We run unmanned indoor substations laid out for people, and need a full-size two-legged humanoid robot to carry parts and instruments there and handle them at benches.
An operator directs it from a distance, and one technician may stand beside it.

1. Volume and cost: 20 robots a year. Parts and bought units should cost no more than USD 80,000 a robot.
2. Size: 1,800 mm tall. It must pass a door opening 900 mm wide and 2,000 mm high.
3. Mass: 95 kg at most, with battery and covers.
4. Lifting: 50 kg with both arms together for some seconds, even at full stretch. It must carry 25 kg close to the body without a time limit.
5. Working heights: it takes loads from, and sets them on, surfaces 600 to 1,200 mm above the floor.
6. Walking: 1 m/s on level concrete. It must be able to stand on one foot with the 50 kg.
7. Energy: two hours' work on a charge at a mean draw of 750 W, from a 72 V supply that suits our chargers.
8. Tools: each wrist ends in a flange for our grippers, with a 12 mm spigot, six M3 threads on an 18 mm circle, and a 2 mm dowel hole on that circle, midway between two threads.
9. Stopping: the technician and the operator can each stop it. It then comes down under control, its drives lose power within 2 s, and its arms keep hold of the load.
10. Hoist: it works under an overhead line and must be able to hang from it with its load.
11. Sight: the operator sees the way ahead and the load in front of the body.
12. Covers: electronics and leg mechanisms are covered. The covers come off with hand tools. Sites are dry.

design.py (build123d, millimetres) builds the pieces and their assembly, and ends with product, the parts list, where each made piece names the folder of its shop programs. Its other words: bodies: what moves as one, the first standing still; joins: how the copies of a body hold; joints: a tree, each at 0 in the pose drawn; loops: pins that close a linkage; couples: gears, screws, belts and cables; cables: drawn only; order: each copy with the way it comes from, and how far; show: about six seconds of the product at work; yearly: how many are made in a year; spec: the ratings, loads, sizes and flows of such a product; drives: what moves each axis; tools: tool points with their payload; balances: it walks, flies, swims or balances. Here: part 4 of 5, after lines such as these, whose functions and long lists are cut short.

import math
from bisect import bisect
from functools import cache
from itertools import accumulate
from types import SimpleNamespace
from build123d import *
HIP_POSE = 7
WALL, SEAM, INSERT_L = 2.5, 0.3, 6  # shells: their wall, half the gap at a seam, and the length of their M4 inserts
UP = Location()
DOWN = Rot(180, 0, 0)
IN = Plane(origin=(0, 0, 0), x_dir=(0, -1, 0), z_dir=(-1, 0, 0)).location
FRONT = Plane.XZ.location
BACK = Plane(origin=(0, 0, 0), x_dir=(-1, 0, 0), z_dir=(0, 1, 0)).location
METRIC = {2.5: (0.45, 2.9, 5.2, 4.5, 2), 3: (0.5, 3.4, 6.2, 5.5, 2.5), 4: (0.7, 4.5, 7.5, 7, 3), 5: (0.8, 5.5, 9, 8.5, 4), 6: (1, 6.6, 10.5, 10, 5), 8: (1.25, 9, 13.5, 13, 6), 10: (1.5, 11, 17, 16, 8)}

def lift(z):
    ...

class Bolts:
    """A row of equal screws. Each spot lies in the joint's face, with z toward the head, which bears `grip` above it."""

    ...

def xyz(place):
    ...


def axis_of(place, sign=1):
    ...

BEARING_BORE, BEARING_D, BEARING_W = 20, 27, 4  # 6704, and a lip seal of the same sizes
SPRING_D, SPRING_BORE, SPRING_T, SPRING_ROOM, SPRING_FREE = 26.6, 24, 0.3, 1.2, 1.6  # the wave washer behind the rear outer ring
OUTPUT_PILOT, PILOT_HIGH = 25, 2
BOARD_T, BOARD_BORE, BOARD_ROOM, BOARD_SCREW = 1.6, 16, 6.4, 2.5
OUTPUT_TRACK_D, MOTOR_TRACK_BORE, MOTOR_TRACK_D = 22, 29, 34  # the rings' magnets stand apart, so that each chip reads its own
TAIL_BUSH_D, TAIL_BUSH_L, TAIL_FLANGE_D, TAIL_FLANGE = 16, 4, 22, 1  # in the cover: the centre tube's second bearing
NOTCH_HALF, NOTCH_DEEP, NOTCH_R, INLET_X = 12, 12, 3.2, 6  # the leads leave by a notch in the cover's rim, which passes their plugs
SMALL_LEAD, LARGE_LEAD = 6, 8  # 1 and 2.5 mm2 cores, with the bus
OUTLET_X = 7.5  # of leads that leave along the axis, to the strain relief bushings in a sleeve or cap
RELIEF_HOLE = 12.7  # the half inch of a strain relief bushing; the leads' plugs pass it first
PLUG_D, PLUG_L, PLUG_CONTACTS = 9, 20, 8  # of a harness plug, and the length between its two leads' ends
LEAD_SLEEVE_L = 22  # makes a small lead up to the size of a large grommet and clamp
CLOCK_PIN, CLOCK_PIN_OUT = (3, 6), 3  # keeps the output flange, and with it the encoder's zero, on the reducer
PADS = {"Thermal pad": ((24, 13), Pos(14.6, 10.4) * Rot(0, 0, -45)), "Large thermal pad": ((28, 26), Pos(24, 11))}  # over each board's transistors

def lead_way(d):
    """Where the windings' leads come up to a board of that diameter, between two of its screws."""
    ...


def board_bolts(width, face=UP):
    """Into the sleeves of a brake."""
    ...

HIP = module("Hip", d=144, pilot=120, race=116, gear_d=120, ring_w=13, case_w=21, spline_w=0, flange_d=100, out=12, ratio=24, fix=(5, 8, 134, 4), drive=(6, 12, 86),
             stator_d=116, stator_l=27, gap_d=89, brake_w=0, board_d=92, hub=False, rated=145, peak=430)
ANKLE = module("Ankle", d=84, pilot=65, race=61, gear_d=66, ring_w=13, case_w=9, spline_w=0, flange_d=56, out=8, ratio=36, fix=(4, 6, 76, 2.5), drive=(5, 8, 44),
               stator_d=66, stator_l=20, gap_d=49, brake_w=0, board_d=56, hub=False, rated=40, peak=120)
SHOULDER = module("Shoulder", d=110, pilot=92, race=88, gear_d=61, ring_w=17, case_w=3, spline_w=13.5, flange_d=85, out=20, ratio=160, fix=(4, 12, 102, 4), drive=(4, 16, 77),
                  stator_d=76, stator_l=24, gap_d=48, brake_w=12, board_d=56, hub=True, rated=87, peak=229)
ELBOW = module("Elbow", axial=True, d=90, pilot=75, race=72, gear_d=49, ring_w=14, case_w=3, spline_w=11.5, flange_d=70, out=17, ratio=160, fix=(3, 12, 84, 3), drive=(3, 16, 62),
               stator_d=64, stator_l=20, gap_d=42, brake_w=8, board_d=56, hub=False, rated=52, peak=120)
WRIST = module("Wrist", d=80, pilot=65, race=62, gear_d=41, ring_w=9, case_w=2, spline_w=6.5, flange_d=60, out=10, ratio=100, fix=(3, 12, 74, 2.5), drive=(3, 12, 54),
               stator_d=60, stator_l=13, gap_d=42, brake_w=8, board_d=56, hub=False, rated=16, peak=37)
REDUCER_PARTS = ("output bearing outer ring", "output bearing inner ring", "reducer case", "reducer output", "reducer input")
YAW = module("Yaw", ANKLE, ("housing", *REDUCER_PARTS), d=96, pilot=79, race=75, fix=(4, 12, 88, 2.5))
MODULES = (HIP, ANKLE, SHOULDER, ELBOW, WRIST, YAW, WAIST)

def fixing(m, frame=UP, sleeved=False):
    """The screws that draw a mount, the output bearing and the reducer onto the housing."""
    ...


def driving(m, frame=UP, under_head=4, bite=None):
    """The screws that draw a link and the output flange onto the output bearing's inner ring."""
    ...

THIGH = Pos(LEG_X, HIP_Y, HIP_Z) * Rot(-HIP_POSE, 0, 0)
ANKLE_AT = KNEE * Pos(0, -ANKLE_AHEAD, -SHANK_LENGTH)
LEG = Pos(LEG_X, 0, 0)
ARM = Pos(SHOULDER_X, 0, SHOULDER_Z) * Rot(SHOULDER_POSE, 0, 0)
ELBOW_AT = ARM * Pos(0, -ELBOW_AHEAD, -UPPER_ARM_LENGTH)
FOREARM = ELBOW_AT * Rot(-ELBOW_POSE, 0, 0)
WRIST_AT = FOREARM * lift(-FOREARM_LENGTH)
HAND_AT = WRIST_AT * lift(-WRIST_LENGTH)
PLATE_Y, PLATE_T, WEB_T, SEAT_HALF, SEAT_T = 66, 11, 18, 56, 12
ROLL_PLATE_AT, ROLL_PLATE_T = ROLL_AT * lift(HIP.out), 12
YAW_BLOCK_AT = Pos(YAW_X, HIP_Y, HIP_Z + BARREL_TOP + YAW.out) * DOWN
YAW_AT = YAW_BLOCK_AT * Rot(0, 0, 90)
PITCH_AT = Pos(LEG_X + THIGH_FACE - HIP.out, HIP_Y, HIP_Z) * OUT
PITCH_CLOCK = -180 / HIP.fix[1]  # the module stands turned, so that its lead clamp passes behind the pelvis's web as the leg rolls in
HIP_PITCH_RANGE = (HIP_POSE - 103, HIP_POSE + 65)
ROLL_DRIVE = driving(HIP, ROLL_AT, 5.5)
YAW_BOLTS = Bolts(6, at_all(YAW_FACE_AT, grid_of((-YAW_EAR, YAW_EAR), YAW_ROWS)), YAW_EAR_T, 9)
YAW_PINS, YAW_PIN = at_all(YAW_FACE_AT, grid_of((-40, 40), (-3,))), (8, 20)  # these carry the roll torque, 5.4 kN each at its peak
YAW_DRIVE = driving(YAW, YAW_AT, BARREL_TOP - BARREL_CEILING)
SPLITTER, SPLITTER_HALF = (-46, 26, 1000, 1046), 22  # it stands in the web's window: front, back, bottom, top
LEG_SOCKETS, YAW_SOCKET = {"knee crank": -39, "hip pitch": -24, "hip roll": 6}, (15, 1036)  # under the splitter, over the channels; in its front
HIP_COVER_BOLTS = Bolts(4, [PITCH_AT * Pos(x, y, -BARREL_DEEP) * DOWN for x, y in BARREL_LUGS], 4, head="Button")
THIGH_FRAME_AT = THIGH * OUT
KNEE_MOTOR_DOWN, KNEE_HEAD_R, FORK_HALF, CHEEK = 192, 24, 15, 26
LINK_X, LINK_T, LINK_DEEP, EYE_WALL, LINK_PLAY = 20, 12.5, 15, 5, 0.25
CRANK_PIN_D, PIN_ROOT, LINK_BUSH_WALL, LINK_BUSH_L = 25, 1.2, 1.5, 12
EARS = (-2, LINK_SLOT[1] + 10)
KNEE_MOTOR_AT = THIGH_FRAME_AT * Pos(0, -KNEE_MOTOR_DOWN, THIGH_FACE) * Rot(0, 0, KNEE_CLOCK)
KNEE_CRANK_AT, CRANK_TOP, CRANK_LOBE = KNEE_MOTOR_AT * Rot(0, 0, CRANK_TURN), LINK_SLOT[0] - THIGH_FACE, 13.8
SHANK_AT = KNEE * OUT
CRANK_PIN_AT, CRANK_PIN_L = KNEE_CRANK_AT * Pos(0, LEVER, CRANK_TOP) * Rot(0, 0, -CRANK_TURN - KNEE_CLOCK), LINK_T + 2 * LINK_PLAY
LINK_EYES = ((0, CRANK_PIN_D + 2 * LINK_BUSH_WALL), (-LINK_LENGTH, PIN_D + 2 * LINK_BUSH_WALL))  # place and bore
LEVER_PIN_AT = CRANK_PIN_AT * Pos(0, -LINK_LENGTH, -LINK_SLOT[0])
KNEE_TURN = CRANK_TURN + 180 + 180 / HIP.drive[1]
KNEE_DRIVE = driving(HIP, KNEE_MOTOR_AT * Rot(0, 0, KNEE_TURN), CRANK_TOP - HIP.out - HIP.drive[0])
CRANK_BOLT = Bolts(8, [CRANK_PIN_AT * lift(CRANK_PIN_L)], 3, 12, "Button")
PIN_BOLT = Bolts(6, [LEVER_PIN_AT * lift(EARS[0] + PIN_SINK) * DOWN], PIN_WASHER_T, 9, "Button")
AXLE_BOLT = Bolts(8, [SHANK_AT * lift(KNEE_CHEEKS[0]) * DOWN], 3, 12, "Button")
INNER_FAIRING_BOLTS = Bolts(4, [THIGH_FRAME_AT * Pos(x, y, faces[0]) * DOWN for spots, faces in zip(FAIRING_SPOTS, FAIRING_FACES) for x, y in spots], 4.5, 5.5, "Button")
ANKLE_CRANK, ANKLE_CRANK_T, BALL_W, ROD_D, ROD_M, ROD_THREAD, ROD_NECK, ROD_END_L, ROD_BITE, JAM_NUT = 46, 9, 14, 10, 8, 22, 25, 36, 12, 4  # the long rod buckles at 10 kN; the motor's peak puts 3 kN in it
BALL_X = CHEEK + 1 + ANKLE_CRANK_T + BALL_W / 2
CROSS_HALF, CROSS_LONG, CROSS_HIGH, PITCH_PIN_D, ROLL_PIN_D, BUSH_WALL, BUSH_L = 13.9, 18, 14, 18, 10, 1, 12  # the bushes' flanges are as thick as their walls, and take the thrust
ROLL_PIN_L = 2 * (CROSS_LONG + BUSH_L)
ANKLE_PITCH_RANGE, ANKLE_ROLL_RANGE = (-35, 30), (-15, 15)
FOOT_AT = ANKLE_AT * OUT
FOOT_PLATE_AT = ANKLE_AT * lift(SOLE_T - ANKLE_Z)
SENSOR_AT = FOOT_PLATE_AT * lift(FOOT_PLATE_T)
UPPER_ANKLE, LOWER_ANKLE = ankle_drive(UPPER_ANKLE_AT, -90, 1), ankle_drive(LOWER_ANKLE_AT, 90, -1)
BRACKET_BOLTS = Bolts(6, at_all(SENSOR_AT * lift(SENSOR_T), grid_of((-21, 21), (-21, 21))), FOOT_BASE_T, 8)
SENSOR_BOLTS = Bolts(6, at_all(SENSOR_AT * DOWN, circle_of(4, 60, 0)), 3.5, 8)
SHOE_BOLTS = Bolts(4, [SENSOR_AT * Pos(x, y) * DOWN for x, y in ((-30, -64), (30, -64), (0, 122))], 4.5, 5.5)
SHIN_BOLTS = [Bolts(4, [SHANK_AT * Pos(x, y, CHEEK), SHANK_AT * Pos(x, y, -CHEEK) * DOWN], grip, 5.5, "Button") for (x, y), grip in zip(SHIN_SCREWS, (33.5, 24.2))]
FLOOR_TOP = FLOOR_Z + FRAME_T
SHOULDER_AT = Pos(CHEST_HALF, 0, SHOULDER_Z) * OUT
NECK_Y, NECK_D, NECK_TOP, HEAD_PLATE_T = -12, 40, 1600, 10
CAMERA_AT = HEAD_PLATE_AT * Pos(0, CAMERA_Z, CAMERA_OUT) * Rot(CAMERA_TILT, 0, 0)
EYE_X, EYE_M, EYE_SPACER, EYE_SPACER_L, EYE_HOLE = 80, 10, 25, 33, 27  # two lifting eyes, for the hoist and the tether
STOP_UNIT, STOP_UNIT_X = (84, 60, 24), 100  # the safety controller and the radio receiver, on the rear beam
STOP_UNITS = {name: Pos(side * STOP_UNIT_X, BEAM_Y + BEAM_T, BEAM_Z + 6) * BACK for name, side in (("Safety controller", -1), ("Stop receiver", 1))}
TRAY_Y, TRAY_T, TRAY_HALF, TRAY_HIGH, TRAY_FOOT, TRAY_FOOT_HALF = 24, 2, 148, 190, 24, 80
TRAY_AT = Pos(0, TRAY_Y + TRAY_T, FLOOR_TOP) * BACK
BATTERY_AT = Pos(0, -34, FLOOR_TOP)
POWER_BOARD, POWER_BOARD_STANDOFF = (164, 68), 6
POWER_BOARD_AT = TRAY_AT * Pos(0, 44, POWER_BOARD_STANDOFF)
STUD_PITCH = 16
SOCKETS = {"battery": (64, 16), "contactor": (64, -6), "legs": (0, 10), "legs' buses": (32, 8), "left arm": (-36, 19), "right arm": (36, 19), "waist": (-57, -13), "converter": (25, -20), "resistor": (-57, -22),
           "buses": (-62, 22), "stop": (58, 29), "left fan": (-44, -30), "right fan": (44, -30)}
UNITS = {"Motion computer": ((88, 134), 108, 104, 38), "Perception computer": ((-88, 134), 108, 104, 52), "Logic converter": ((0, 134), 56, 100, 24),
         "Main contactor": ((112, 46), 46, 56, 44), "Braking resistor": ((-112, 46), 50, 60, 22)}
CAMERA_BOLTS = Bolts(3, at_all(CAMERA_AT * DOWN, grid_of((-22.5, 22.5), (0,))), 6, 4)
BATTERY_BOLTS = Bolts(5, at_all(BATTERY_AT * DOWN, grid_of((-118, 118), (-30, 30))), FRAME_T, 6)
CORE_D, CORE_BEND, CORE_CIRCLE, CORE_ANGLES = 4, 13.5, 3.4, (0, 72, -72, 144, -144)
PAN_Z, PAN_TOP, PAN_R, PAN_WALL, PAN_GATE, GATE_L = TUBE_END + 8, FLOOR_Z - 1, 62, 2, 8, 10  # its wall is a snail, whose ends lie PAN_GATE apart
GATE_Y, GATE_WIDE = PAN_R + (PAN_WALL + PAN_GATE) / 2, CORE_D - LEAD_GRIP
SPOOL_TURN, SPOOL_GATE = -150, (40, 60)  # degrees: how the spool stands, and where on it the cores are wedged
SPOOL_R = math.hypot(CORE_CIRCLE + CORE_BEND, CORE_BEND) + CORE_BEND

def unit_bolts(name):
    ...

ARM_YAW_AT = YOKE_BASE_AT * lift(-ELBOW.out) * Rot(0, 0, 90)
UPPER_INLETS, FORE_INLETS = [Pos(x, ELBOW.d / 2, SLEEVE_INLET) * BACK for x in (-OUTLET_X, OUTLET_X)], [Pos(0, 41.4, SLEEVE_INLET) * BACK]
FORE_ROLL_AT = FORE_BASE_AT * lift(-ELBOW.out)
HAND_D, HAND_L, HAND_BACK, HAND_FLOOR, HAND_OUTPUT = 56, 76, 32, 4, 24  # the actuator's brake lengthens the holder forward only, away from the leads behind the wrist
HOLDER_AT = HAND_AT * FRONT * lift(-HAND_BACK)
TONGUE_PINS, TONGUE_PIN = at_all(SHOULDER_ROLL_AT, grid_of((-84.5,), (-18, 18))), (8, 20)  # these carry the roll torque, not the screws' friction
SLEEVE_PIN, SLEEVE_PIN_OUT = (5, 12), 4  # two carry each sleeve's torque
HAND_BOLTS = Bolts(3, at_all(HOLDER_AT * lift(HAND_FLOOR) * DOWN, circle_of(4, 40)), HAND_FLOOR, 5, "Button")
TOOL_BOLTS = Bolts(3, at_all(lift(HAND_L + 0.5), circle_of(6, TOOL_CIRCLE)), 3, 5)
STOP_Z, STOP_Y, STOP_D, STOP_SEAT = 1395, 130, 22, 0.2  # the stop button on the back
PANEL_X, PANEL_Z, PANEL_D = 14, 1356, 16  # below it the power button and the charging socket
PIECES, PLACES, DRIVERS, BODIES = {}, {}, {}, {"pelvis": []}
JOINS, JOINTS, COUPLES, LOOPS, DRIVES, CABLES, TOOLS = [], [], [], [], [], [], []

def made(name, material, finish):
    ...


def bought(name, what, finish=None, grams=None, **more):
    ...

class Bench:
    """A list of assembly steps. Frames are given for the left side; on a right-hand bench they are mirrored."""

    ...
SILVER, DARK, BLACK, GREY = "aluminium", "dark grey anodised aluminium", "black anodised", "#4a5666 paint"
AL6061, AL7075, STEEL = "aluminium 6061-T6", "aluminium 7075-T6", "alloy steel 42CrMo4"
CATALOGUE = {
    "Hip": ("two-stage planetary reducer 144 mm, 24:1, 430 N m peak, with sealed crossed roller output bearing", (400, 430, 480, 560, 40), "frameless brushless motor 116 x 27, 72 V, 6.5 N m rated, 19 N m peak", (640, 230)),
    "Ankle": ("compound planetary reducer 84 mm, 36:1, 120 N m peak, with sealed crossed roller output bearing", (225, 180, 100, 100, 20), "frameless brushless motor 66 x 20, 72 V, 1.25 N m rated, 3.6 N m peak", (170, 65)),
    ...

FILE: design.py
for m in MODULES:
    reducer, reducer_grams, motor, motor_grams = CATALOGUE[m.name]
    for part, material, finish in (("housing", AL6061, BLACK if m is WRIST else SILVER), ("end shield", AL6061, SILVER), ("rotor shaft", STEEL, "steel"), ("output flange", AL7075, SILVER),
                                   ("centre tube", "stainless steel 304", "stainless steel"), ("module cover", AL6061, DARK if m is HIP else BLACK)):
        if not m.like or part in m.own:
            made(f"{m.name} {part}", material, finish)
    for part, grams in zip(REDUCER_PARTS, reducer_grams):
        bought(f"{m.name} {part}", reducer, "blackened steel" if m is WRIST else "steel", grams, material="steel")
    PIECES[f"{m.name} output bearing inner ring"]["threads"] = driving(m).threads(m.ring_w)
    if motor:
        bought(f"{m.name} stator", motor, "copper", motor_grams[0], material="steel")
        bought(f"{m.name} rotor", motor, "steel", motor_grams[1], material="steel")
for name, m, torque, grams in (("Large", SHOULDER, 2, 150), ("Small", ELBOW, 1, 95)):
    bought(f"{name} brake", f"spring-applied brake 56 mm, {torque} N m, 12 V 6 W, hub 19 H7", "steel", grams, material="steel", threads=board_bolts(m.brake_w).threads(6))
    bought(f"{name} brake disc", f"spring-applied brake 56 mm, {torque} N m, 12 V 6 W, hub 19 H7", "dark grey plastic", 14, material="steel")
    made(f"{name} driver board", "FR4", "green")
bought("Motor bearing inner ring", "ball bearing 6704-2RS C3 20 x 27 x 4", "steel", 2.5, material="steel")
bought("Motor bearing outer ring", "ball bearing 6704-2RS C3 20 x 27 x 4", "steel", 3.5, material="steel")
bought("Wave washer", f"wave spring washer {SPRING_BORE} x {SPRING_D} x {SPRING_T}, {SPRING_FREE} free", "steel", material="spring steel", flexible=True)
bought("Lip seal", "shaft lip seal 20 x 27 x 4", "black rubber", 2, material="rubber NBR")
bought("Motor encoder ring", f"magnet ring {MOTOR_TRACK_D} x {MOTOR_TRACK_BORE} mm, 16 pole pairs, on a stainless hub, for an incremental motor encoder", "dark grey plastic", 7, material="steel")
bought("Output encoder ring", f"magnet ring {OUTPUT_TRACK_D} mm, one pole pair, for an absolute output encoder", "dark grey plastic", 3, material="steel")
for name, grams in zip(PADS, (6, 16)):
    bought(name, "thermal gap pad {} x {} x 7, silicone, 6 W/mK".format(*PADS[name][0]), "grey rubber", grams, material="silicone rubber")
bought("Tail bush", "flanged polymer plain bush 14 x 16 x 4", "dark grey plastic", 0.5, material="acetal")
bought("Clock pin", "ISO2338 {}x{}".format(*CLOCK_PIN))
bought("Tube plug", "flush blanking plug for a 12 mm bore", "black rubber", material="rubber EPDM")
bought("Cap plug", "blanking plug for a 16 mm hole", "black rubber", material="rubber EPDM")
bought("Inlet plug", "blanking plug for a 5.8 mm hole", "black rubber", material="rubber EPDM")
bought("Large inlet plug", "blanking plug for a 7.8 mm hole", "black rubber", material="rubber EPDM")
for name, wall in (("Sleeve grommet", 5.5), ("Cap grommet", 2), ("Holder grommet", 4)):
    bought(name, f"strain relief bushing for a 6 mm cable, in a {RELIEF_HOLE} mm hole of a {wall} mm wall", "black plastic", material="PA66")
bought("Lead sleeve", f"rubber cable sleeve 6 x 8 x {LEAD_SLEEVE_L}", "black rubber", material="rubber EPDM")
for name in ("Hip lead saddle", "Ankle lead saddle", "Shoulder lead saddle", "Wrist lead saddle", "Lead clamp", "Large lead clamp", "Waist cable spool", "Waist cable pan"):
    made(name, "PA12", "black plastic")
for name in ("Inlet grommet", "Large inlet grommet", "Axial inlet grommet"):
    made(name, "rubber EPDM", "black rubber")
bought("Harness plug", "keyed in-line plug and socket, 100 V 25 A and a bus pair", "black plastic", 6)
bought("Board spacer", "spacer sleeve 5 x 2.7 x 6", "white plastic", 0.1, material="PA6")


def build_module(bench, name, m, frame, fixed, moving, limits=None, turn=0, inlets=0, inlet=(-1, 1), housing=None, hollow=False, crank=None, thin=None):
    """Builds one module aside, with its joint. `fixed` is the body of its housing, `moving` that of its output; the output stands turned by `turn`, and the back by `inlets`; `inlet` names those in use,
    and `thin` one whose lead is a size smaller; `hollow`: a harness runs through its centre tube; `crank`: (piece, frame, screws) that takes the output flange's place."""
    b, rotor, down, output = bench.aside(), f"{name} rotor", frame * DOWN, frame * Rot(0, 0, turn)
    tail = frame * Rot(0, 0, inlets)
    part = lambda what: f"{m.like.name if m.like and what not in m.own else m.name} {what}"
    shared = lift(m.z_front - m.like.z_front if m.like else 0)  # the motor of another size, behind a reducer of another length

    def bearing(z, way):
        rings = [spindle.copy("Motor bearing outer ring", frame * lift(z), fixed), spindle.copy("Motor bearing inner ring", frame * lift(z), rotor)]
        spindle.step(rings, way, 60)
        return rings

    housing = b.put(housing or part("housing"), tail, fixed)
    stator = b.put(part("stator"), frame * shared, fixed, down, 120)
    spindle = bench.aside()
    shaft = spindle.put(part("rotor shaft"), frame, rotor)
    magnets = spindle.put(part("rotor"), frame * shared, rotor, down)
    front, rear = bearing(m.z_wall, frame), bearing(m.z_shoulder - BEARING_W, down)  # each is pressed on by its inner ring
    b.bring(f"{name} spindle", spindle, down, 150)
    seal = b.put("Lip seal", frame * lift(m.z_front), fixed)
    back = bench.aside()
    back.put(part("end shield"), tail * shared, fixed)
    back.put("Wave washer", frame * lift(m.z_spring + (SPRING_ROOM + SPRING_FREE) / 2), fixed, travel=10)
    b.bring(f"{name} shield", back, down, 100)
    if m.brake_w:
        brake = "Large" if m.brake_w == SHOULDER.brake_w else "Small"
        pair = [b.copy(f"{brake} brake", tail * lift(m.z_shield), fixed), b.copy(f"{brake} brake disc", frame * lift(m.z_shield), rotor)]
        b.step(pair, down, 90)
        b.screw(m.brake, fixed, tail)
        JOINS.append([pair[1], shaft, "press"])
    else:
        b.step([b.copy("Board spacer", tail * spot, fixed) for spot in m.board.spots], down, 20)
    fast_ring = b.put("Motor encoder ring", frame * lift(m.z_track), rotor, down, 80)
    unit = [b.copy(part(what), output if body == moving else frame, body) for what, body in zip(REDUCER_PARTS, (fixed, moving, fixed, moving, rotor))]
    b.step(unit, frame, 60)
    nose = bench.aside()
    flange = nose.put(*(crank[:2] if crank else (part("output flange"), output)), moving)
    nose.press("Clock pin", output * m.clock * lift(-CLOCK_PIN_OUT), moving, flange, down, 10)
    pipe = nose.put(part("centre tube"), frame, moving, down, 30)
    if not hollow:
        nose.press("Tube plug", frame * lift(m.out + PILOT_HIGH), moving, pipe, travel=10)
    b.bring(f"{name} output", nose, frame, 130)
    if crank:
        b.screw(crank[2], moving)
    slow_ring = b.put("Output encoder ring", frame * lift(m.z_track), moving, down, 80)
    board = b.put("Large driver board" if m is HIP else "Small driver board", tail * lift(m.z_board) * DOWN, fixed, travel=80)
    b.screw(m.board, fixed, tail)
    pad = "Large thermal pad" if m is HIP else "Thermal pad"
    JOINS.append([b.put(pad, tail * lift(m.z_board - BOARD_T) * DOWN * PADS[pad][1], fixed), board, "glue"])  # it clings by its own tack
    b.cover = b.put(part("module cover"), tail, fixed, down, 40)
    b.screw(m.lid, fixed, tail)
    b.press("Tail bush", frame * lift(m.z_mouth) * DOWN, fixed, b.cover, travel=10)
    if m is HIP:
        b.press("Tube plug", frame * lift(m.z_mouth - TAIL_FLANGE) * DOWN, moving, pipe, travel=10)
    large = "Large inlet" if m is HIP else "Inlet"
    grommet = b.put("Axial inlet grommet" if m.axial else f"{large} grommet", tail * lift(m.z_end), fixed, down, 15)
    JOINS.append([grommet, b.cover, "glue"])  # bedded in silicone, which peels
    for k in {-1, 1} - {*inlet}:
        b.press(f"{large} plug", tail * Pos(k * INLET_X, m.cup_d / 2 - 0.5, m.z_inlet) * BACK, fixed, grommet, travel=10)
    if m.clamp:
        seat = tail * m.clamp_at * lift(m.z_inlet)
        b.put(part("lead saddle"), seat, fixed, down, 30)
        if thin:
            b.put("Lead sleeve", tail * Pos(thin * INLET_X, m.clamp_r - LEAD_SLEEVE_L, m.z_inlet) * BACK, fixed, travel=30)
        b.put("Large lead clamp" if m is HIP else "Lead clamp", seat, fixed, down, 15)
        b.screw(m.clamp, fixed, tail)
    JOINS.extend([[stator, housing, "glue"], [magnets, shaft, "glue"], [fast_ring, shaft, "press"], [pipe, flange, "glue"], [slow_ring, pipe, "glue"], [unit[4], shaft, "press"], [seal, housing, "press"],
                  [front[0], housing, "glue"], [front[1], shaft, "press"], [rear[1], shaft, "press"]])
    b.motor, b.pipe = [stator, magnets], pipe
    DRIVERS[name] = (m, tail, fixed)
    outward = moving not in [j["moves"] for j in JOINTS] + ["pelvis"]
    bench.hinge(name, *((fixed, moving, frame) if outward else (moving, fixed, down)), limits)
    bench.hinge(rotor, fixed, rotor, frame)
    COUPLES.append({"follows": rotor, "drive": name, "ratio": m.ratio, "between": [unit[4], unit[3]], "unit": True})
    return b


def drive(joint, m, built, speed, **more):
    DRIVES.append({"joint": joint, "by": built.motor, "rated": m.rated, "peak": m.peak, "speed": speed, "brake": bool(m.brake_w)} | more)


# ---- Cables, by the points of the left side: they lie open down the upper arms and at the hips
MAIN_LEAD = 9  # one core of 16 mm2 in silicone, which bears the 100 A of the battery's fuse without end
YAW_INLETS, PITCH_INLETS, KNEE_INLETS, WRIST_INLETS, WAIST_INLETS = -90, -45, -45, -90, -90  # how each module's notch is turned


def cable(side, d, *stretches, finish="black rubber", plug=None):
    """A stretch is (body, frame, points); the cable passes each point on the arc from the one before to the one after. plug: (bench, the point that it follows, the way that it comes from)."""
    marks = [(body, Bench(side).at(frame * Pos(point)).position) for body, frame, points in stretches for point in points]
    ways = [(here - before) / (here - before).length ** 2 + (after - here) / (after - here).length ** 2 if 0 < k < len(marks) - 1 else after - before
            for k, ((_, before), (_, here), (_, after)) in enumerate(zip([marks[0], *marks], marks, [*marks[1:], marks[-1]]))]
    runs = [list(zip(marks, ways))]
    if plug:  # one lead ends in the plug, and the next starts in its socket
        bench, k, way = plug
        (body, start), (_, end) = marks[k:k + 2]
        along, middle = (end - start).normalized(), (start + end) / 2
        near, far = (((body, middle + along * step), along) for step in (-PLUG_CONTACTS / 2, PLUG_CONTACTS / 2))
        runs = [[*runs[0][:k], (marks[k], along), near], [far, (marks[k + 1], along), *runs[0][k + 2:]]]
        bench.put("Harness plug", bench.at(Plane(middle, z_dir=along).location), body, way, 20)
    CABLES.extend({"d": d, "finish": finish, "through": [[body, xyz(point), xyz(way.normalized())] for (body, point), way in run]} for run in runs)


def leaving(name, k, reach=3):
    """From a driver's board straight out through its inlet k (-1 or 1), and through the clamp."""
    m, tail, body = DRIVERS[name]
    if m.axial:
        return body, tail, [(k * OUTLET_X, m.y_outlet, z) for z in (m.z_board - BOARD_T, m.z_end - reach + 4, m.z_end - reach)]
    return body, tail, [(k * INLET_X, y, m.z_inlet) for y in (m.board_d / 2 - 4, m.clamp_r - 2, m.clamp_r + reach)]


def entering(name, k, reach=3):
    body, tail, points = leaving(name, k, reach)
    return body, tail, points[::-1]


def wire_module(name):
    """The windings' three leads with their thermistor, and the brake's pair."""
    m, tail, body = DRIVERS[name]
    tail = Bench(name.split()[0]).at(tail)
    start, end = (1.5, -3.5) if m is HIP else (0, 0)
    cable("", m.lead_d, (body, tail * lead_way(m.board_d), [(start, 0, m.z_stator - m.stator_l), (end, 0, m.z_board)]), finish="red rubber")
    if m.brake_w:
        cable("", 2, (body, tail, [(-21, -12, m.z_shield - m.brake_w), (-21, -12, m.z_board)]), finish="blue rubber")


def socket(name, left=False, back=1, aside=0):
    """From a socket or stud of the power board straight back, or with back = -1 into it."""
    x, y = SOCKETS[name]
    return "torso", POWER_BOARD_AT, [((-abs(x) if left else x) + aside, y, z) for z in (BOARD_T, 22)[::back]]


def torso(*points):
    return "torso", UP, points


def pelvis(*points):
    return "pelvis", UP, points


def splitter(name):
    """From a socket under the splitter, down its channel."""
    return pelvis(*[(WEB_T / 2, LEG_SOCKETS[name], SPLITTER[2] - z) for z in (4, 40)])


def through(frame, spot, body, k, way=1):
    """From a sleeved module's inlet k round to a hole of its sleeve and out, or with way = -1 in."""
    x, y, z = spot.position
    bend, arc = 3 * SMALL_LEAD + 1, []
    for turn in (math.pi / 6, math.pi / 3):
        arc.append((x + (k * OUTLET_X - x) * math.cos(turn) ** 2, ELBOW.y_outlet + bend * (1 - math.cos(turn)), z + bend * (1 - math.sin(turn))))
    return body, frame, [*arc, (x, ELBOW.y_outlet + bend, z), (x, y + 5, z)][::way]


def wire_leg(hip, leg):
    """Each of the three large drives has a lead of its own; the ankle's hang on the knee's driver, behind a fuse."""
    side, n = hip.side, hip.named
    cable(side, LARGE_LEAD, splitter("hip roll"), pelvis((14, 17, 943), (12, 41, 927), (6, 61, 910), (30, 119, 887), (66, 145, 891)), entering(n("hip roll"), -1))
    cable(side, SMALL_LEAD, pelvis(*[(YAW_SOCKET[0], SPLITTER[0] - y, YAW_SOCKET[1]) for y in (4, 8)], (40, -84, 1034), (53, -94, 1029), (91, -77, 1012)), entering(n("hip yaw"), 1))
    cable(side, LARGE_LEAD, splitter("hip pitch"), pelvis((8, -23, 930), (5, 21, 891)), (n("hip yaw link"), UP, [(5, 46, 842), (15, 118, 829), (35, 115, 882)]), entering(n("hip pitch"), 1))
    # The knee's lead lies in a wide bow under the hip barrel, which pays out as the leg swings back and turns
    bow = [(24, -73, 904), (38, -82, 865), (46, -80, 828), (50, -84, 789), (78, -78, 764), (112, -60, 758), (128, -17, 756), (97, 21, 760)]
    cable(side, LARGE_LEAD, splitter("knee crank"), pelvis((18, -54, 925)), (n("hip yaw link"), UP, bow), (n("thigh"), UP, [(66, 20, 746)]), entering(n("knee crank"), 1))
    cable(side, SMALL_LEAD, leaving(n("knee crank"), -1), (n("thigh"), UP, [(55, -10, 765), (57, -59, 760), (55, -74, 704), (56, -91, 651), (65, -88, 619), (77, -82, 593), (94, -76, 548)]),
          (n("shank"), UP, [(95, -94, 483), (98, -118, 430), (103, -124, 358), (102, -117, 335), (93, -80, 331)]), entering(n("upper ankle crank"), 1), plug=(leg, 11, FRONT))
    cable(side, SMALL_LEAD, leaving(n("upper ankle crank"), -1), (n("shank"), UP, [(85, -66, 326), (99, -117, 324), (112, -121, 338), (144, -123, 366), (166, -116, 376), (182, -86, 365)]), entering(n("lower ankle crank"), 1), plug=(leg, 5, FRONT))
    cable(side, SMALL_LEAD, leaving(n("lower ankle crank"), -1), (n("shank"), UP, [(185, -57, 366), (190, -35, 368), (190, -15, 338), (186, -34, 297), (182, -57, 263), (174, -95, 219), (171, -98, 129)]),
          (n("foot"), UP, [(176, -107, 85), (192, -103, 50), (192, -99, 45), (173, -77, 26)]))


def wire_arm(b):
    side, n = b.side, b.named
    ring, upper, fore = n("shoulder"), n("upper arm"), n("forearm")
    cable(side, SMALL_LEAD, socket(f"{side} arm", True), torso((39, 87, 1308), (41, 99, 1379), (41, 92, 1437), (31, 56, 1446), (27, 24, 1420), (74, 5, 1416)), entering(n("shoulder pitch"), -1))
    cable(side, SMALL_LEAD, leaving(n("shoulder pitch"), 1), torso((75, -5, 1417), (28, -3, 1419), (46, 0, 1481)), ("torso", SHOULDER_AT, [(0, 0, z) for z in (SHOULDER.z_mouth - 2, -20)]),
          (ring, ARM, [(-111, 1, 0), (-87, 20, 7), (-70, 22, 27), (-63, 21, 37), (-39, 19, 71), (-12, 33, 86)]), entering(n("shoulder roll"), 1), plug=(b, 11, BACK))
    # The loop over the roll module winds up as the arm rises, and the bow under it is for the arm's yaw
    cable(side, SMALL_LEAD, leaving(n("shoulder roll"), -1), (ring, ARM, [(-20, 53, 73), (-59, 40, 62), (-73, 45, 21), (-81, 45, -41)]), (n("yoke"), ARM, [(-74, 47, -89)]), (upper, ARM, [(-80, 48, -132), (-86, 31, -178), (-79, 16, -206)]),
          through(ARM_YAW_AT, UPPER_INLETS[1], upper, 1, -1), entering(n("upper arm yaw"), 1, 1), plug=(b, 8, IN))
    cable(side, SMALL_LEAD, leaving(n("upper arm yaw"), -1, 1), through(ARM_YAW_AT, UPPER_INLETS[0], upper, -1), (upper, ARM, [(-59, -8, -213), (-75, -12, -233), (-76, -15, -254), (-64, -17, -275)]), entering(n("elbow"), -1, 10), plug=(b, 8, IN))
    # The loops beside the elbow and behind the wrist are so long that they bend on about four diameters at the ends of the range; the elbow's plug lies beyond its loop, under the barrel
    cable(side, SMALL_LEAD, leaving(n("elbow"), 1, 10), (upper, ELBOW_AT, [(-75, 5, 17)]), (n("elbow link"), FOREARM, [(-91, -1, -8), (-86, 6, -39), (-65, 7, -53), (-45, 5, -57), (-19, 1, -55), (-4, 0, -66)]),
          (fore, FORE_ROLL_AT, [(0, 0, z) for z in (0, ELBOW.z_mouth + 8)] + [(1, -3, -72), (2, -6, -90), (-2, 6, -101), (-6, 20, -96), (-7, 25, -85)]), entering(n("forearm roll"), -1, 1), plug=(b, 6, IN))
    cable(side, SMALL_LEAD, leaving(n("forearm roll"), 1, 1), through(FORE_ROLL_AT, FORE_INLETS[0], fore, 1), (fore, FOREARM, [(0, 51, -180), (-9, 74, -202), (-17, 72, -221), (-25, 60, -237)]), entering(n("wrist pitch"), -1, 9), plug=(b, 8, BACK))
    cable(side, SMALL_LEAD, leaving(n("wrist pitch"), 1, 9), (fore, WRIST_AT, [(-27, 74, -5), (-21, 106, -22)]), (n("wrist link"), HAND_AT, [(-10, 109, 22), (-2, 76, 0), *[(0, HAND_BACK + y, 0) for y in (6, 2, -HAND_FLOOR)]]))


def wire_waist():
    """Each leg's 72 V and return, of 6 mm2, and the buses with 24 V: from the splitter, round the spiral, to the power board."""
    ends = (socket("legs' buses", back=-1), *[socket("legs", back=-1, aside=k * STUD_PITCH) for k in (1, 0.125, -0.125, -1)])
    quarter = [math.radians(a) for a in range(0, 91, 30)]
    polar = lambda r, angle, z: tuple(Vector(r, 0, z).rotate(Axis.Z, angle))
    for k, (angle, end) in enumerate(zip(CORE_ANGLES, ends)):
        level, out = PAN_Z + CORE_D * (k + 0.55), CORE_CIRCLE + CORE_BEND
        u, w, _ = polar(CORE_CIRCLE, angle, 0)
        r, rise = out - u, CORE_BEND + CORE_D * (len(ends) - 1 - k)
        up = [(u, w, z) for z in (SPLITTER[3], level - r - 5)] + [(out - r * math.cos(t), w * math.cos(t), level - r * (1 - math.sin(t))) for t in quarter]
        up += [tuple(Vector(out, CORE_BEND) + Vector(0, -CORE_BEND, level).rotate(Axis.Z, a)) for a in (32, 64, 96)]
        inner = [polar(SPOOL_R, a, level) for a in SPOOL_GATE] + [polar(SPOOL_R + 3 * n, SPOOL_GATE[1] + 60 * n, level) for n in range(1, 5)]
        outer = [polar(GATE_Y - 5 * n, 90 - 60 * n, level) for n in (3, 2, 1, 0)] + [(-GATE_L - rise * math.sin(t), GATE_Y, level + rise * (1 - math.cos(t))) for t in quarter]
        x, y, z = (end[1] * Pos(end[2][0])).position
        cable("", CORE_D, ("pelvis", Rot(0, 0, SPOOL_TURN), up + inner), torso(*outer, (0.9 * (-GATE_L - rise) + 0.1 * x, GATE_Y + 2, FLOOR_TOP + 10), (0.25 * (-GATE_L - rise) + 0.75 * x, GATE_Y + 5, z - 16)), end, finish="orange rubber" if k else "blue rubber")


def controller(x=None, y=None):
    """From the safety controller's underside at x, or from its inner side at the height y."""
    start, way = (Vector(x, 6, 16), Vector(0, -1, 0)) if y is None else (Vector(-STOP_UNIT[0] / 2, y, 14), Vector(-1, 0, 0))
    return "torso", STOP_UNITS["Safety controller"], [tuple(start + way * k) for k in (0, 6)]


def wire_torso():
    # The battery's plus and minus, and the contactor's feed and return
    cable("", MAIN_LEAD, torso((-19, -12, 1392), (-15, -6, 1431), (-12, 15, 1450), (-22, 66, 1446), (-32, 104, 1414), (-56, 115, 1350), (-70, 104, 1308), (-72, 75, 1288)), socket("battery", back=-1, aside=STUD_PITCH / 2), finish="orange rubber")
    cable("", MAIN_LEAD, torso((-8, -12, 1392), (-8, 0, 1429), (-6, 24, 1445), (-13, 69, 1446), (-22, 104, 1414), (-42, 114, 1350), (-54, 104, 1308), (-56, 75, 1288)), socket("battery", back=-1, aside=-STUD_PITCH / 2))
    for aside, x, y in ((STUD_PITCH / 2, 130, -2), (-STUD_PITCH / 2, 116, -18)):
        half = Vector(x - SOCKETS["contactor"][0] - aside, y - SOCKETS["contactor"][1]) / 2
        bow = [tuple(Vector(x, y, 44 + half.length * math.sin(t)) - half * (1 - math.cos(t))) for t in map(math.radians, range(0, 181, 30))]
        cable("", MAIN_LEAD, ("torso", POWER_BOARD_AT, [(x, y, UNITS["Main contactor"][3] - POWER_BOARD_STANDOFF), *bow]), socket("contactor", back=-1, aside=aside), finish="orange rubber")
    cable("", SMALL_LEAD, socket("waist"), torso((55, 76, 1242), (52, 74, 1201), (69, 57, 1180), (60, 9, 1174)), entering("waist", 1))
    cable("", SMALL_LEAD, socket("resistor"), torso((70, 72, 1250), (99, 71, 1258), (110, 58, 1262), (112, 48, 1262)))
    cable("", 5, socket("converter"), torso((-27, 75, 1263), (-20, 91, 1297), (-14, 88, 1321), (-8, 50, 1334)))
    cable("", 5, socket("buses"), torso((54, 82, 1296), (26, 105, 1304), (-17, 94, 1325), (-43, 82, 1335), (-50, 64, 1334)))
    cable("", 5, torso((-34, 57, 1404), (34, 57, 1404)), finish="blue rubber")
    for x, d in ((PANEL_X, 3), (-PANEL_X, SMALL_LEAD)):  # the power button and the charging socket, to the battery
        cable("", d, torso((x, STOP_Y - 20, PANEL_Z), (1.2 * x, 90, PANEL_Z + 7), (1.4 * x, 81, 1384), (1.2 * x, 86, 1420), (0.6 * x + 6, 64, 1446), (0.4 * x + 10, 14, 1440), (0.3 * x + 11, -10, 1414), (0.3 * x + 11, -12, 1392)))
    # The safety controller: to the stop button, the receiver, the battery's switch, its supply, the motion computer and the contactor
    cable("", 4, controller(y=40), torso((-22, 86, 1462), (5, 89, 1443), (3, 73, 1410), (0, 81, 1398), (0, 90, STOP_Z)), finish="yellow rubber")
    cable("", 5, controller(y=56), torso((STOP_UNIT_X - STOP_UNIT[0] / 2, 84, 1482)), finish="yellow rubber")
    cable("", 3, controller(y=30), torso((-38, 80, 1460), (-22, 56, 1468), (-6, 8, 1460), (0, -18, 1420), (0, -20, 1392)), finish="yellow rubber")
    cable("", 3, controller(-20), torso((-78, 84, 1380), (-70, 80, 1320), (-60, 70, 1300)), socket("stop", back=-1), finish="yellow rubber")
    cable("", 3, controller(-6), torso((-94, 84, 1406), (-94, 74, 1396), (-94, 64, 1395)), finish="yellow rubber")
    cable("", 4, controller(12), torso((-112, 88, 1380), (-112, 93, 1310), (-112, 82, 1293), (-112, 70, 1290)), finish="yellow rubber")
    for side in SIDES:
        cable(side, 4, torso((28, 36, 1360), (34, 36, 1360)))
        cable(side, 3, socket(f"{side} fan", True), torso((44, 70, 1234), (46, 78, 1212), (60, 96, 1202), (80, 106, 1200), (102, 100, 1204), (108, 78, 1208)))
    cable("", 4, ("torso", CAMERA_AT, [(0, -12.5, 12), (0, -18, 12)]), torso((0, -52, 1656), (0, -24, 1626), (0, NECK_Y, 1600), (0, NECK_Y, 1516), (10, 3, 1473), (30, 35, 1456), (53, 46, 1430), (56, 46, 1412)))
    # The waist's camera: its lead lies open beside the belly plate
    cable("", 3, torso((-9, -85, 1107), (-14, -85, 1112), (-37, -86, 1116), (-66, -87, 1112), (-92, -83, 1116), (-118, -73, 1138), (-120, -80, 1176), (-109, -92, 1212), (-100, -92, 1250), (-51, -92, 1352), (-8, -78, 1394), (51, -16, 1390),
                       (82, 7, 1419), (91, 36, 1435), (92, 39, 1433), (94, 46, 1412)))
    cable("", 3, pelvis((-16, -60, 1010), (-16, SPLITTER[0], 1010)))


for name in ("Hip barrel", "Left thigh frame", "Right thigh frame", "Left shank frame", "Right shank frame", "Foot plate", "Waist base", "Waist side", "Waist bracket", "Shoulder beam",
             "Neck deck", "Head plate", "Yoke base", "Elbow barrel", "Forearm plate", "Forearm base", "Wrist cage", "Wrist link", "Wrist holder"):
    made(name, AL7075, SILVER)
for name in ("Pelvis block", "Pelvis plate", "Left hip roll plate", "Right hip roll plate", "Hip yaw block", "Foot bracket", "Chest floor", "Chest side", "Shoulder disc", "Left shoulder ring", "Right shoulder ring"):
    made(name, AL7075, BLACK)
for name in ("Yoke front", "Yoke back"):
    made(name, AL7075, DARK)
for name, finish in (("Sleeved housing", SILVER), ("Upper arm sleeve", SILVER), ("Forearm sleeve", SILVER), ("Upper arm band", BLACK), ("Forearm band", BLACK), ("Elbow cap", SILVER), ("Wrist cap", BLACK), ("Neck post", BLACK)):
    made(name, AL6061, finish)
for name in ("Knee pin", "Knee axle", "Ankle pitch pin"):
    made(name, "case-hardening steel 16MnCr5", "steel")
for name in ("Knee crank", "Knee link", "Ankle crank", "Ankle cross"):
    made(name, STEEL, "blackened steel")
for name, rod in (("Long ankle rod", UPPER_ANKLE), ("Short ankle rod", LOWER_ANKLE)):
    made(name, STEEL, "blackened steel")
    PIECES[name]["threads"] = [{"male": True, "d": ROD_M, "pitch": METRIC[ROD_M][0], "from": [0, 0, a], "to": [0, 0, b]} for a, b in ((0, ROD_THREAD), (rod.length, rod.length - ROD_THREAD))]
for name in ("Pelvis front cover", "Helmet", "Helmet back", "Round cap", "Shin front", "Shin back", "Front cuff", "Back cuff", "Shoe", "Chest posts", "Arm collar", "Camera bracket",
             *[f"{side} {what}" for side in ("Left", "Right") for what in ("pelvis side cover", "front dome", "back dome", "shoulder hood", "outer thigh fairing", "inner thigh fairing", "outer thigh top", "hip cover")]):
    made(name, "PA12", GREY)
made("Belly plate", "PA12", "#c9ced6 paint")
made("Chest front", "ABS", GREY)
made("Chest back", "ABS", GREY)
made("Visor", "resin", "#15303f tinted clear")
made("Sole", "rubber", "black rubber")
made("Electronics tray", "aluminium 5052-H32", SILVER)
made("Yoke strap", "aluminium 5052-H32", SILVER)
made("Power board", "FR4", "green")
bought("Insert M4", f"INSERT M4x{INSERT_L}")
bought("Standoff", f"STANDOFF M3x{POWER_BOARD_STANDOFF + TRAY_T}")
bought("Ankle roll pin", f"ISO2338 {ROLL_PIN_D}x{ROLL_PIN_L}")
bought("Jam nut", f"ISO4035 M{ROD_M}")
bought("Support bearing outer ring", "BEARING 6805")
bought("Support bearing inner ring", "BEARING 6805")
bought("Knee bush", "flanged steel-backed PTFE plain bush 25 x 28 x 11.5", "steel", material="steel")
bought("Crank bush", "steel-backed PTFE plain bush 25 x 28 x 12", "steel", material="steel")
bought("Link bush", "steel-backed PTFE plain bush 22 x 25 x 12", "steel", material="steel")
bought("Tongue dowel", "ISO2338 {}x{}".format(*TONGUE_PIN))
bought("Hip dowel", "ISO2338 {}x{}".format(*YAW_PIN))
bought("Sleeve dowel", "ISO2338 {}x{}".format(*SLEEVE_PIN))
bought("Pin washer", "washer 6.4 x 25 x 1.5", "blackened steel", material="steel")
bought("Axle washer", "washer 8.4 x 32 x 3", "blackened steel", material="steel")
bought("Pitch bush", "flanged steel-backed PTFE plain bush 18 x 20 x 12", "steel", material="steel")
bought("Roll bush", "flanged steel-backed PTFE plain bush 10 x 12 x 12", "steel", material="steel")
ROD_END = "spherical rod end M8, female, high misalignment"
bought("Rod end eye", ROD_END, "steel", 28, material="steel", threads=[{"male": False, "d": ROD_M, "pitch": METRIC[ROD_M][0], "from": [0, 0, ROD_END_L], "to": [0, 0, ROD_END_L - 16]}])
bought("Rod end ball", ROD_END, "chrome", 10, material="steel")
bought("Lifting eye", "lifting eye bolt M10 with a 45 mm shank, 230 kg", "zinc steel", 125, material="steel",
       threads=[{"male": True, "d": EYE_M, "pitch": METRIC[EYE_M][0], "from": [0, 0, -EYE_SPACER_L - 12], "to": [0, 0, -15]}])
bought("Eye spacer", f"spacer sleeve {EYE_SPACER} x 10.5 x {EYE_SPACER_L}", BLACK, material="aluminium")
local = lambda bolts, piece: Bolts(bolts.m, bolts.within(piece), bolts.grip, bolts.bite).threads(math.ceil(bolts.bite + 1.5 * METRIC[bolts.m][0]))
bought("Foot sensor", "six-axis force and torque sensor 76 mm, 4 kN, 12 V, CAN", SILVER, 260, material="aluminium", threads=local(BRACKET_BOLTS, SENSOR_AT) + local(SENSOR_BOLTS, SENSOR_AT))
HAND_ACTUATOR = "two-stage planetary actuator 56 x 72 mm, 36:1, 72 V, 12 N m rated, 36 N m peak, with spring-applied brake 1 N m on its motor, two encoders and driver"
bought("Wrist actuator case", HAND_ACTUATOR, SILVER, 450, material="aluminium", threads=local(HAND_BOLTS, HOLDER_AT))
bought("Wrist actuator output", HAND_ACTUATOR, "blackened steel", 50, material="steel", threads=local(TOOL_BOLTS, UP))
bought("Battery", "lithium-ion battery 72 V 22 Ah, hard case, with 100 A fuse, switch input, overcurrent protection, thermistor and management", "black plastic", 8200, threads=local(BATTERY_BOLTS, BATTERY_AT))
for name, what, finish, grams in (("Motion computer", "real-time computer 24 V 35 W with eight CAN FD buses and Ethernet", BLACK, 420), ("Perception computer", "vision computer 24 V 60 W", BLACK, 620),
                                  ("Logic converter", "isolated converter 72 V to 24 V, 240 W", SILVER, 230), ("Main contactor", "DC contactor 100 V 150 A, coil 24 V 2 W, with suppressor, mirror contact and precharge", "black plastic", 190),
                                  ("Braking resistor", "braking resistor 10 ohm 100 W with chopper, 88 V", "gold", 130)):
    bought(name, what, finish, grams, material="aluminium", threads=local(unit_bolts(name), TRAY_AT * Pos(*UNITS[name][0])))
bought("Fan", "fan 50 x 15, 24 V 2 W", "black plastic", 28)
bought("Stereo camera", "stereo depth camera 90 x 25 x 25, USB", SILVER, 72, material="aluminium", threads=local(CAMERA_BOLTS, CAMERA_AT))

bought("Waist camera", "flush-mounting wide-angle camera for a 20 mm hole, 170 degrees, USB", "black plastic", 12)
bought("Inertial unit", "inertial measurement unit 24 V, CAN", BLACK, 22, material="aluminium")
bought("Harness splitter", "potted splitter for 72 V 2 x 30 A and three CAN buses, with eight keyed and fused sockets and one of 24 V", "black plastic", 220)
bought("Safety controller", "two-channel safety controller 24 V 3 W, with monitored reset, delayed outputs and contactor feedback", "yellow plastic", 130)
bought("Stop receiver", "two-channel radio emergency stop receiver 24 V 2 W, with its hand transmitter", "dark grey plastic", 120)
STOP_BUTTON = "emergency stop button 22 mm, two break contacts"
bought("Stop button", STOP_BUTTON, "red plastic", 45, threads=[{"male": True, "d": STOP_D, "pitch": 1, "from": [0, 0, 0], "to": [0, 0, -14]}])
for name, what in (("Power button", "push button 16 mm, 24 V"), ("Charging socket", "keyed panel socket 16 mm, 100 V 10 A, with shrouded contacts")):
    bought(name, what, "stainless steel", 18, threads=[{"male": True, "d": PANEL_D, "pitch": 1, "from": [0, 0, 0], "to": [0, 0, -10]}])
bought("Panel nut", "panel nut M16 x 1", "steel", 3, threads=[{"male": False, "d": PANEL_D, "pitch": 1, "from": [0, 0, 0], "to": [0, 0, 3]}])
bought("Stop button nut", "panel nut M22 x 1", "black plastic", 4, threads=[{"male": False, "d": STOP_D, "pitch": 1, "from": [0, 0, 0], "to": [0, 0, 5]}])


def mount_module(bench, name, m, frame, fixed, moving, limits=None, speed=None, **how):
    """Builds a module, brings it into its mount from behind and screws it fast."""
    built = build_module(bench, name, m, frame, fixed, moving, limits, **how)
    bench.bring(f"{name} module", built, frame * DOWN, 150)
    bench.screw(fixing(m, frame), fixed)
    if speed:
        drive(name, m, built, speed)
    return built


def build_leg(robot, side):
    b = robot.on(side)
    n = b.named
    roll, yaw, thigh, shank, foot = (n(what) for what in ("hip roll link", "hip yaw link", "thigh", "shank", "foot"))
    pinned = b.aside()
    plate = pinned.put("Hip roll plate", ROLL_PLATE_AT, roll)
    for spot in YAW_PINS:
        pinned.press("Hip dowel", spot * lift(0.5 - ROLL_PLATE_T), roll, plate, travel=14)
    b.bring(n("hip roll plate with its dowels"), pinned, ROLL_PLATE_AT, 20)
    b.screw(ROLL_DRIVE, roll)

    hip = b.aside()
    hip.put("Hip yaw block", YAW_BLOCK_AT, roll)
    mount_module(hip, n("hip yaw"), YAW, YAW_AT, roll, yaw, (-40, 30), 400, inlets=YAW_INLETS, inlet=(1,))
    hip.put("Hip barrel", PITCH_AT, yaw, DOWN)
    hip.screw(YAW_DRIVE, yaw)
    mount_module(hip, n("hip pitch"), HIP, PITCH_AT * Rot(0, 0, PITCH_CLOCK), yaw, thigh, HIP_PITCH_RANGE, 450, turn=-HIP_POSE - PITCH_CLOCK, inlets=PITCH_INLETS, inlet=(1,))
    hip.put("Hip cover", UP, yaw, IN, 110)
    hip.screw(HIP_COVER_BOLTS, yaw, well=30)
    b.bring(n("hip"), hip, FRONT, 250)
    b.screw(YAW_BOLTS, roll)

    leg = b.aside()
    leg.put("Thigh frame", THIGH_FRAME_AT, thigh)
    leg.hinge(n("knee"), thigh, shank, SHANK_AT, (-HIP_POSE, 130 - HIP_POSE))

    low = b.aside()
    bone = low.put("Shank frame", SHANK_AT, shank)
    for spot in (lift(EARS[0]) * DOWN, lift(EARS[1])):
        low.press("Knee bush", SHANK_AT * spot, shank, bone)
    for way in (UP, DOWN):  # from inside the fork
        JOINS.append([bush := low.copy("Pitch bush", FOOT_AT * way * lift(-FORK_HALF), shank), bone, "press"])
        low.slide([bush], (FOOT_AT * way, BUSH_L + 1), (DOWN, 40))
    low.hinge(n("ankle pitch"), shank, n("ankle cross"), FOOT_AT, ANKLE_PITCH_RANGE)
    low.hinge(n("ankle roll"), n("ankle cross"), foot, ANKLE_AT * FRONT, ANKLE_ROLL_RANGE)
    cross = low.put("Ankle cross", FOOT_AT, n("ankle cross"), DOWN)
    low.put("Ankle pitch pin", FOOT_AT, n("ankle cross"))
    heel = b.aside()
    bracket = heel.put("Foot bracket", FOOT_AT * Rot(0, 180 * (side == "right"), 0), foot)
    for way in (FRONT, BACK):
        heel.press("Roll bush", ANKLE_AT * way * lift(-CROSS_LONG - BUSH_WALL), foot, bracket, travel=14)
    heel.put("Foot sensor", SENSOR_AT, foot, DOWN)
    heel.screw(BRACKET_BOLTS, foot)
    low.bring(n("heel"), heel, DOWN)
    low.press("Ankle roll pin", ANKLE_AT * FRONT * lift(-ROLL_PIN_L / 2), n("ankle cross"), cross, travel=80)
    motors = [mount_module(low, n(f"{which} ankle crank"), ANKLE, d.frame, shank, n(f"{which} ankle crank"), turn=d.turn, inlets=90 - d.turn) for which, d in (("upper", UPPER_ANKLE), ("lower", LOWER_ANKLE))]
    for which, piece, d in (("upper", "Long ankle rod", UPPER_ANKLE), ("lower", "Short ankle rod", LOWER_ANKLE)):
        arm, rod = n(f"{which} ankle crank"), n(f"{which} ankle rod")
        low.put("Ankle crank", d.crank, arm)
        low.screw(d.bolts, arm)
        bar = b.aside()
        bar.put(piece, d.rod, rod)
        for eye, ball, holder in zip(d.eyes, d.balls, (arm, foot)):
            bar.put("Jam nut", eye * lift(ROD_END_L), rod, eye * DOWN, 22)
            bar.step([bar.copy("Rod end eye", eye, rod), bar.copy("Rod end ball", ball, holder)], eye * DOWN, 20)
        low.bring(f"{rod} with its ends", bar, d.crank)
        for stud, holder in zip(d.studs.spots, (arm, foot)):
            low.screw(Bolts(8, [stud], BALL_W, 8, "Button"), holder)
        JOINTS.append({"name": rod, "type": "ball", "on": arm, "moves": rod, "at": xyz(b.at(d.balls[0])), "axis": axis_of(b.at(d.rod))})
        LOOPS.append({"between": [rod, foot], "type": "ball", "at": xyz(b.at(d.balls[1]))})
    # Both motors turn for either axis and both carry its torque, but each axis names one
    for joint, other, built, lever in (("ankle pitch", "ankle roll", motors[0], ANKLE_CRANK), ("ankle roll", "ankle pitch", motors[1], BALL_X)):
        gain = 2 * 0.94 * lever / ANKLE_CRANK
        drive(n(joint), ANKLE, built, 400, rated=round(gain * ANKLE.rated), peak=round(gain * ANKLE.peak), **{"with": n(other)})

    strut = b.aside()
    link = strut.put("Knee link", CRANK_PIN_AT * lift(LINK_PLAY), n("knee link"))
    for piece, (y, _) in zip(("Crank bush", "Link bush"), LINK_EYES):
        strut.press(piece, CRANK_PIN_AT * Pos(0, y, LINK_PLAY + LINK_T - LINK_BUSH_L), n("knee link"), link)
    low.bring(n("knee link with its bushes"), strut, THIGH, 60)
    low.put("Knee pin", LEVER_PIN_AT, shank)
    low.put("Pin washer", PIN_BOLT.spots[0], shank, travel=10)
    low.screw(PIN_BOLT, shank)

    leg.bring(n("lower leg"), low, THIGH * DOWN, 280)
    leg.put("Knee axle", SHANK_AT, thigh, travel=80)
    leg.put("Axle washer", AXLE_BOLT.spots[0], thigh)
    leg.screw(AXLE_BOLT, thigh)
    motor = mount_module(leg, n("knee crank"), HIP, KNEE_MOTOR_AT, thigh, n("knee crank"), turn=KNEE_TURN, inlets=KNEE_INLETS, crank=("Knee crank", KNEE_CRANK_AT, KNEE_DRIVE), thin=-1)
    drive(n("knee"), HIP, motor, 450)
    leg.put("Axle washer", CRANK_BOLT.spots[0], n("knee crank"))
    leg.screw(CRANK_BOLT, n("knee crank"))
    leg.hinge(n("knee link"), n("knee crank"), n("knee link"), CRANK_PIN_AT)
    LOOPS.append({"between": [n("knee link"), shank], "at": xyz(b.at(LEVER_PIN_AT * lift(LINK_X))), "axis": [1, 0, 0]})

    wire_leg(b, leg)
    for piece, cuff, way in (("Shin front", "Front cuff", FRONT), ("Shin back", "Back cuff", BACK)):
        half = b.aside()
        JOINS.append([half.put(piece, LEG, shank), half.put(cuff, LEG, shank, DOWN), "glue"])
        leg.bring(n(piece.lower()), half, way, 160)
    for bolts in SHIN_BOLTS:
        leg.screw(bolts, shank)
    shoe = b.aside()
    upper = shoe.put("Shoe", LEG, foot)
    shoe.inserts(SHOE_BOLTS, foot, upper)
    plate = shoe.put("Foot plate", FOOT_PLATE_AT, foot, DOWN)
    shoe.screw(SHOE_BOLTS, foot)
    JOINS.append([shoe.put("Sole", FOOT_PLATE_AT, foot, DOWN), plate, "glue"])
    leg.bring(n("shoe"), shoe, DOWN, 150)
    leg.screw(SENSOR_BOLTS, foot)

    leg.put("Inner thigh fairing", UP, thigh, IN, 130)
    leg.screw(INNER_FAIRING_BOLTS, thigh, well=100)
    return b, leg
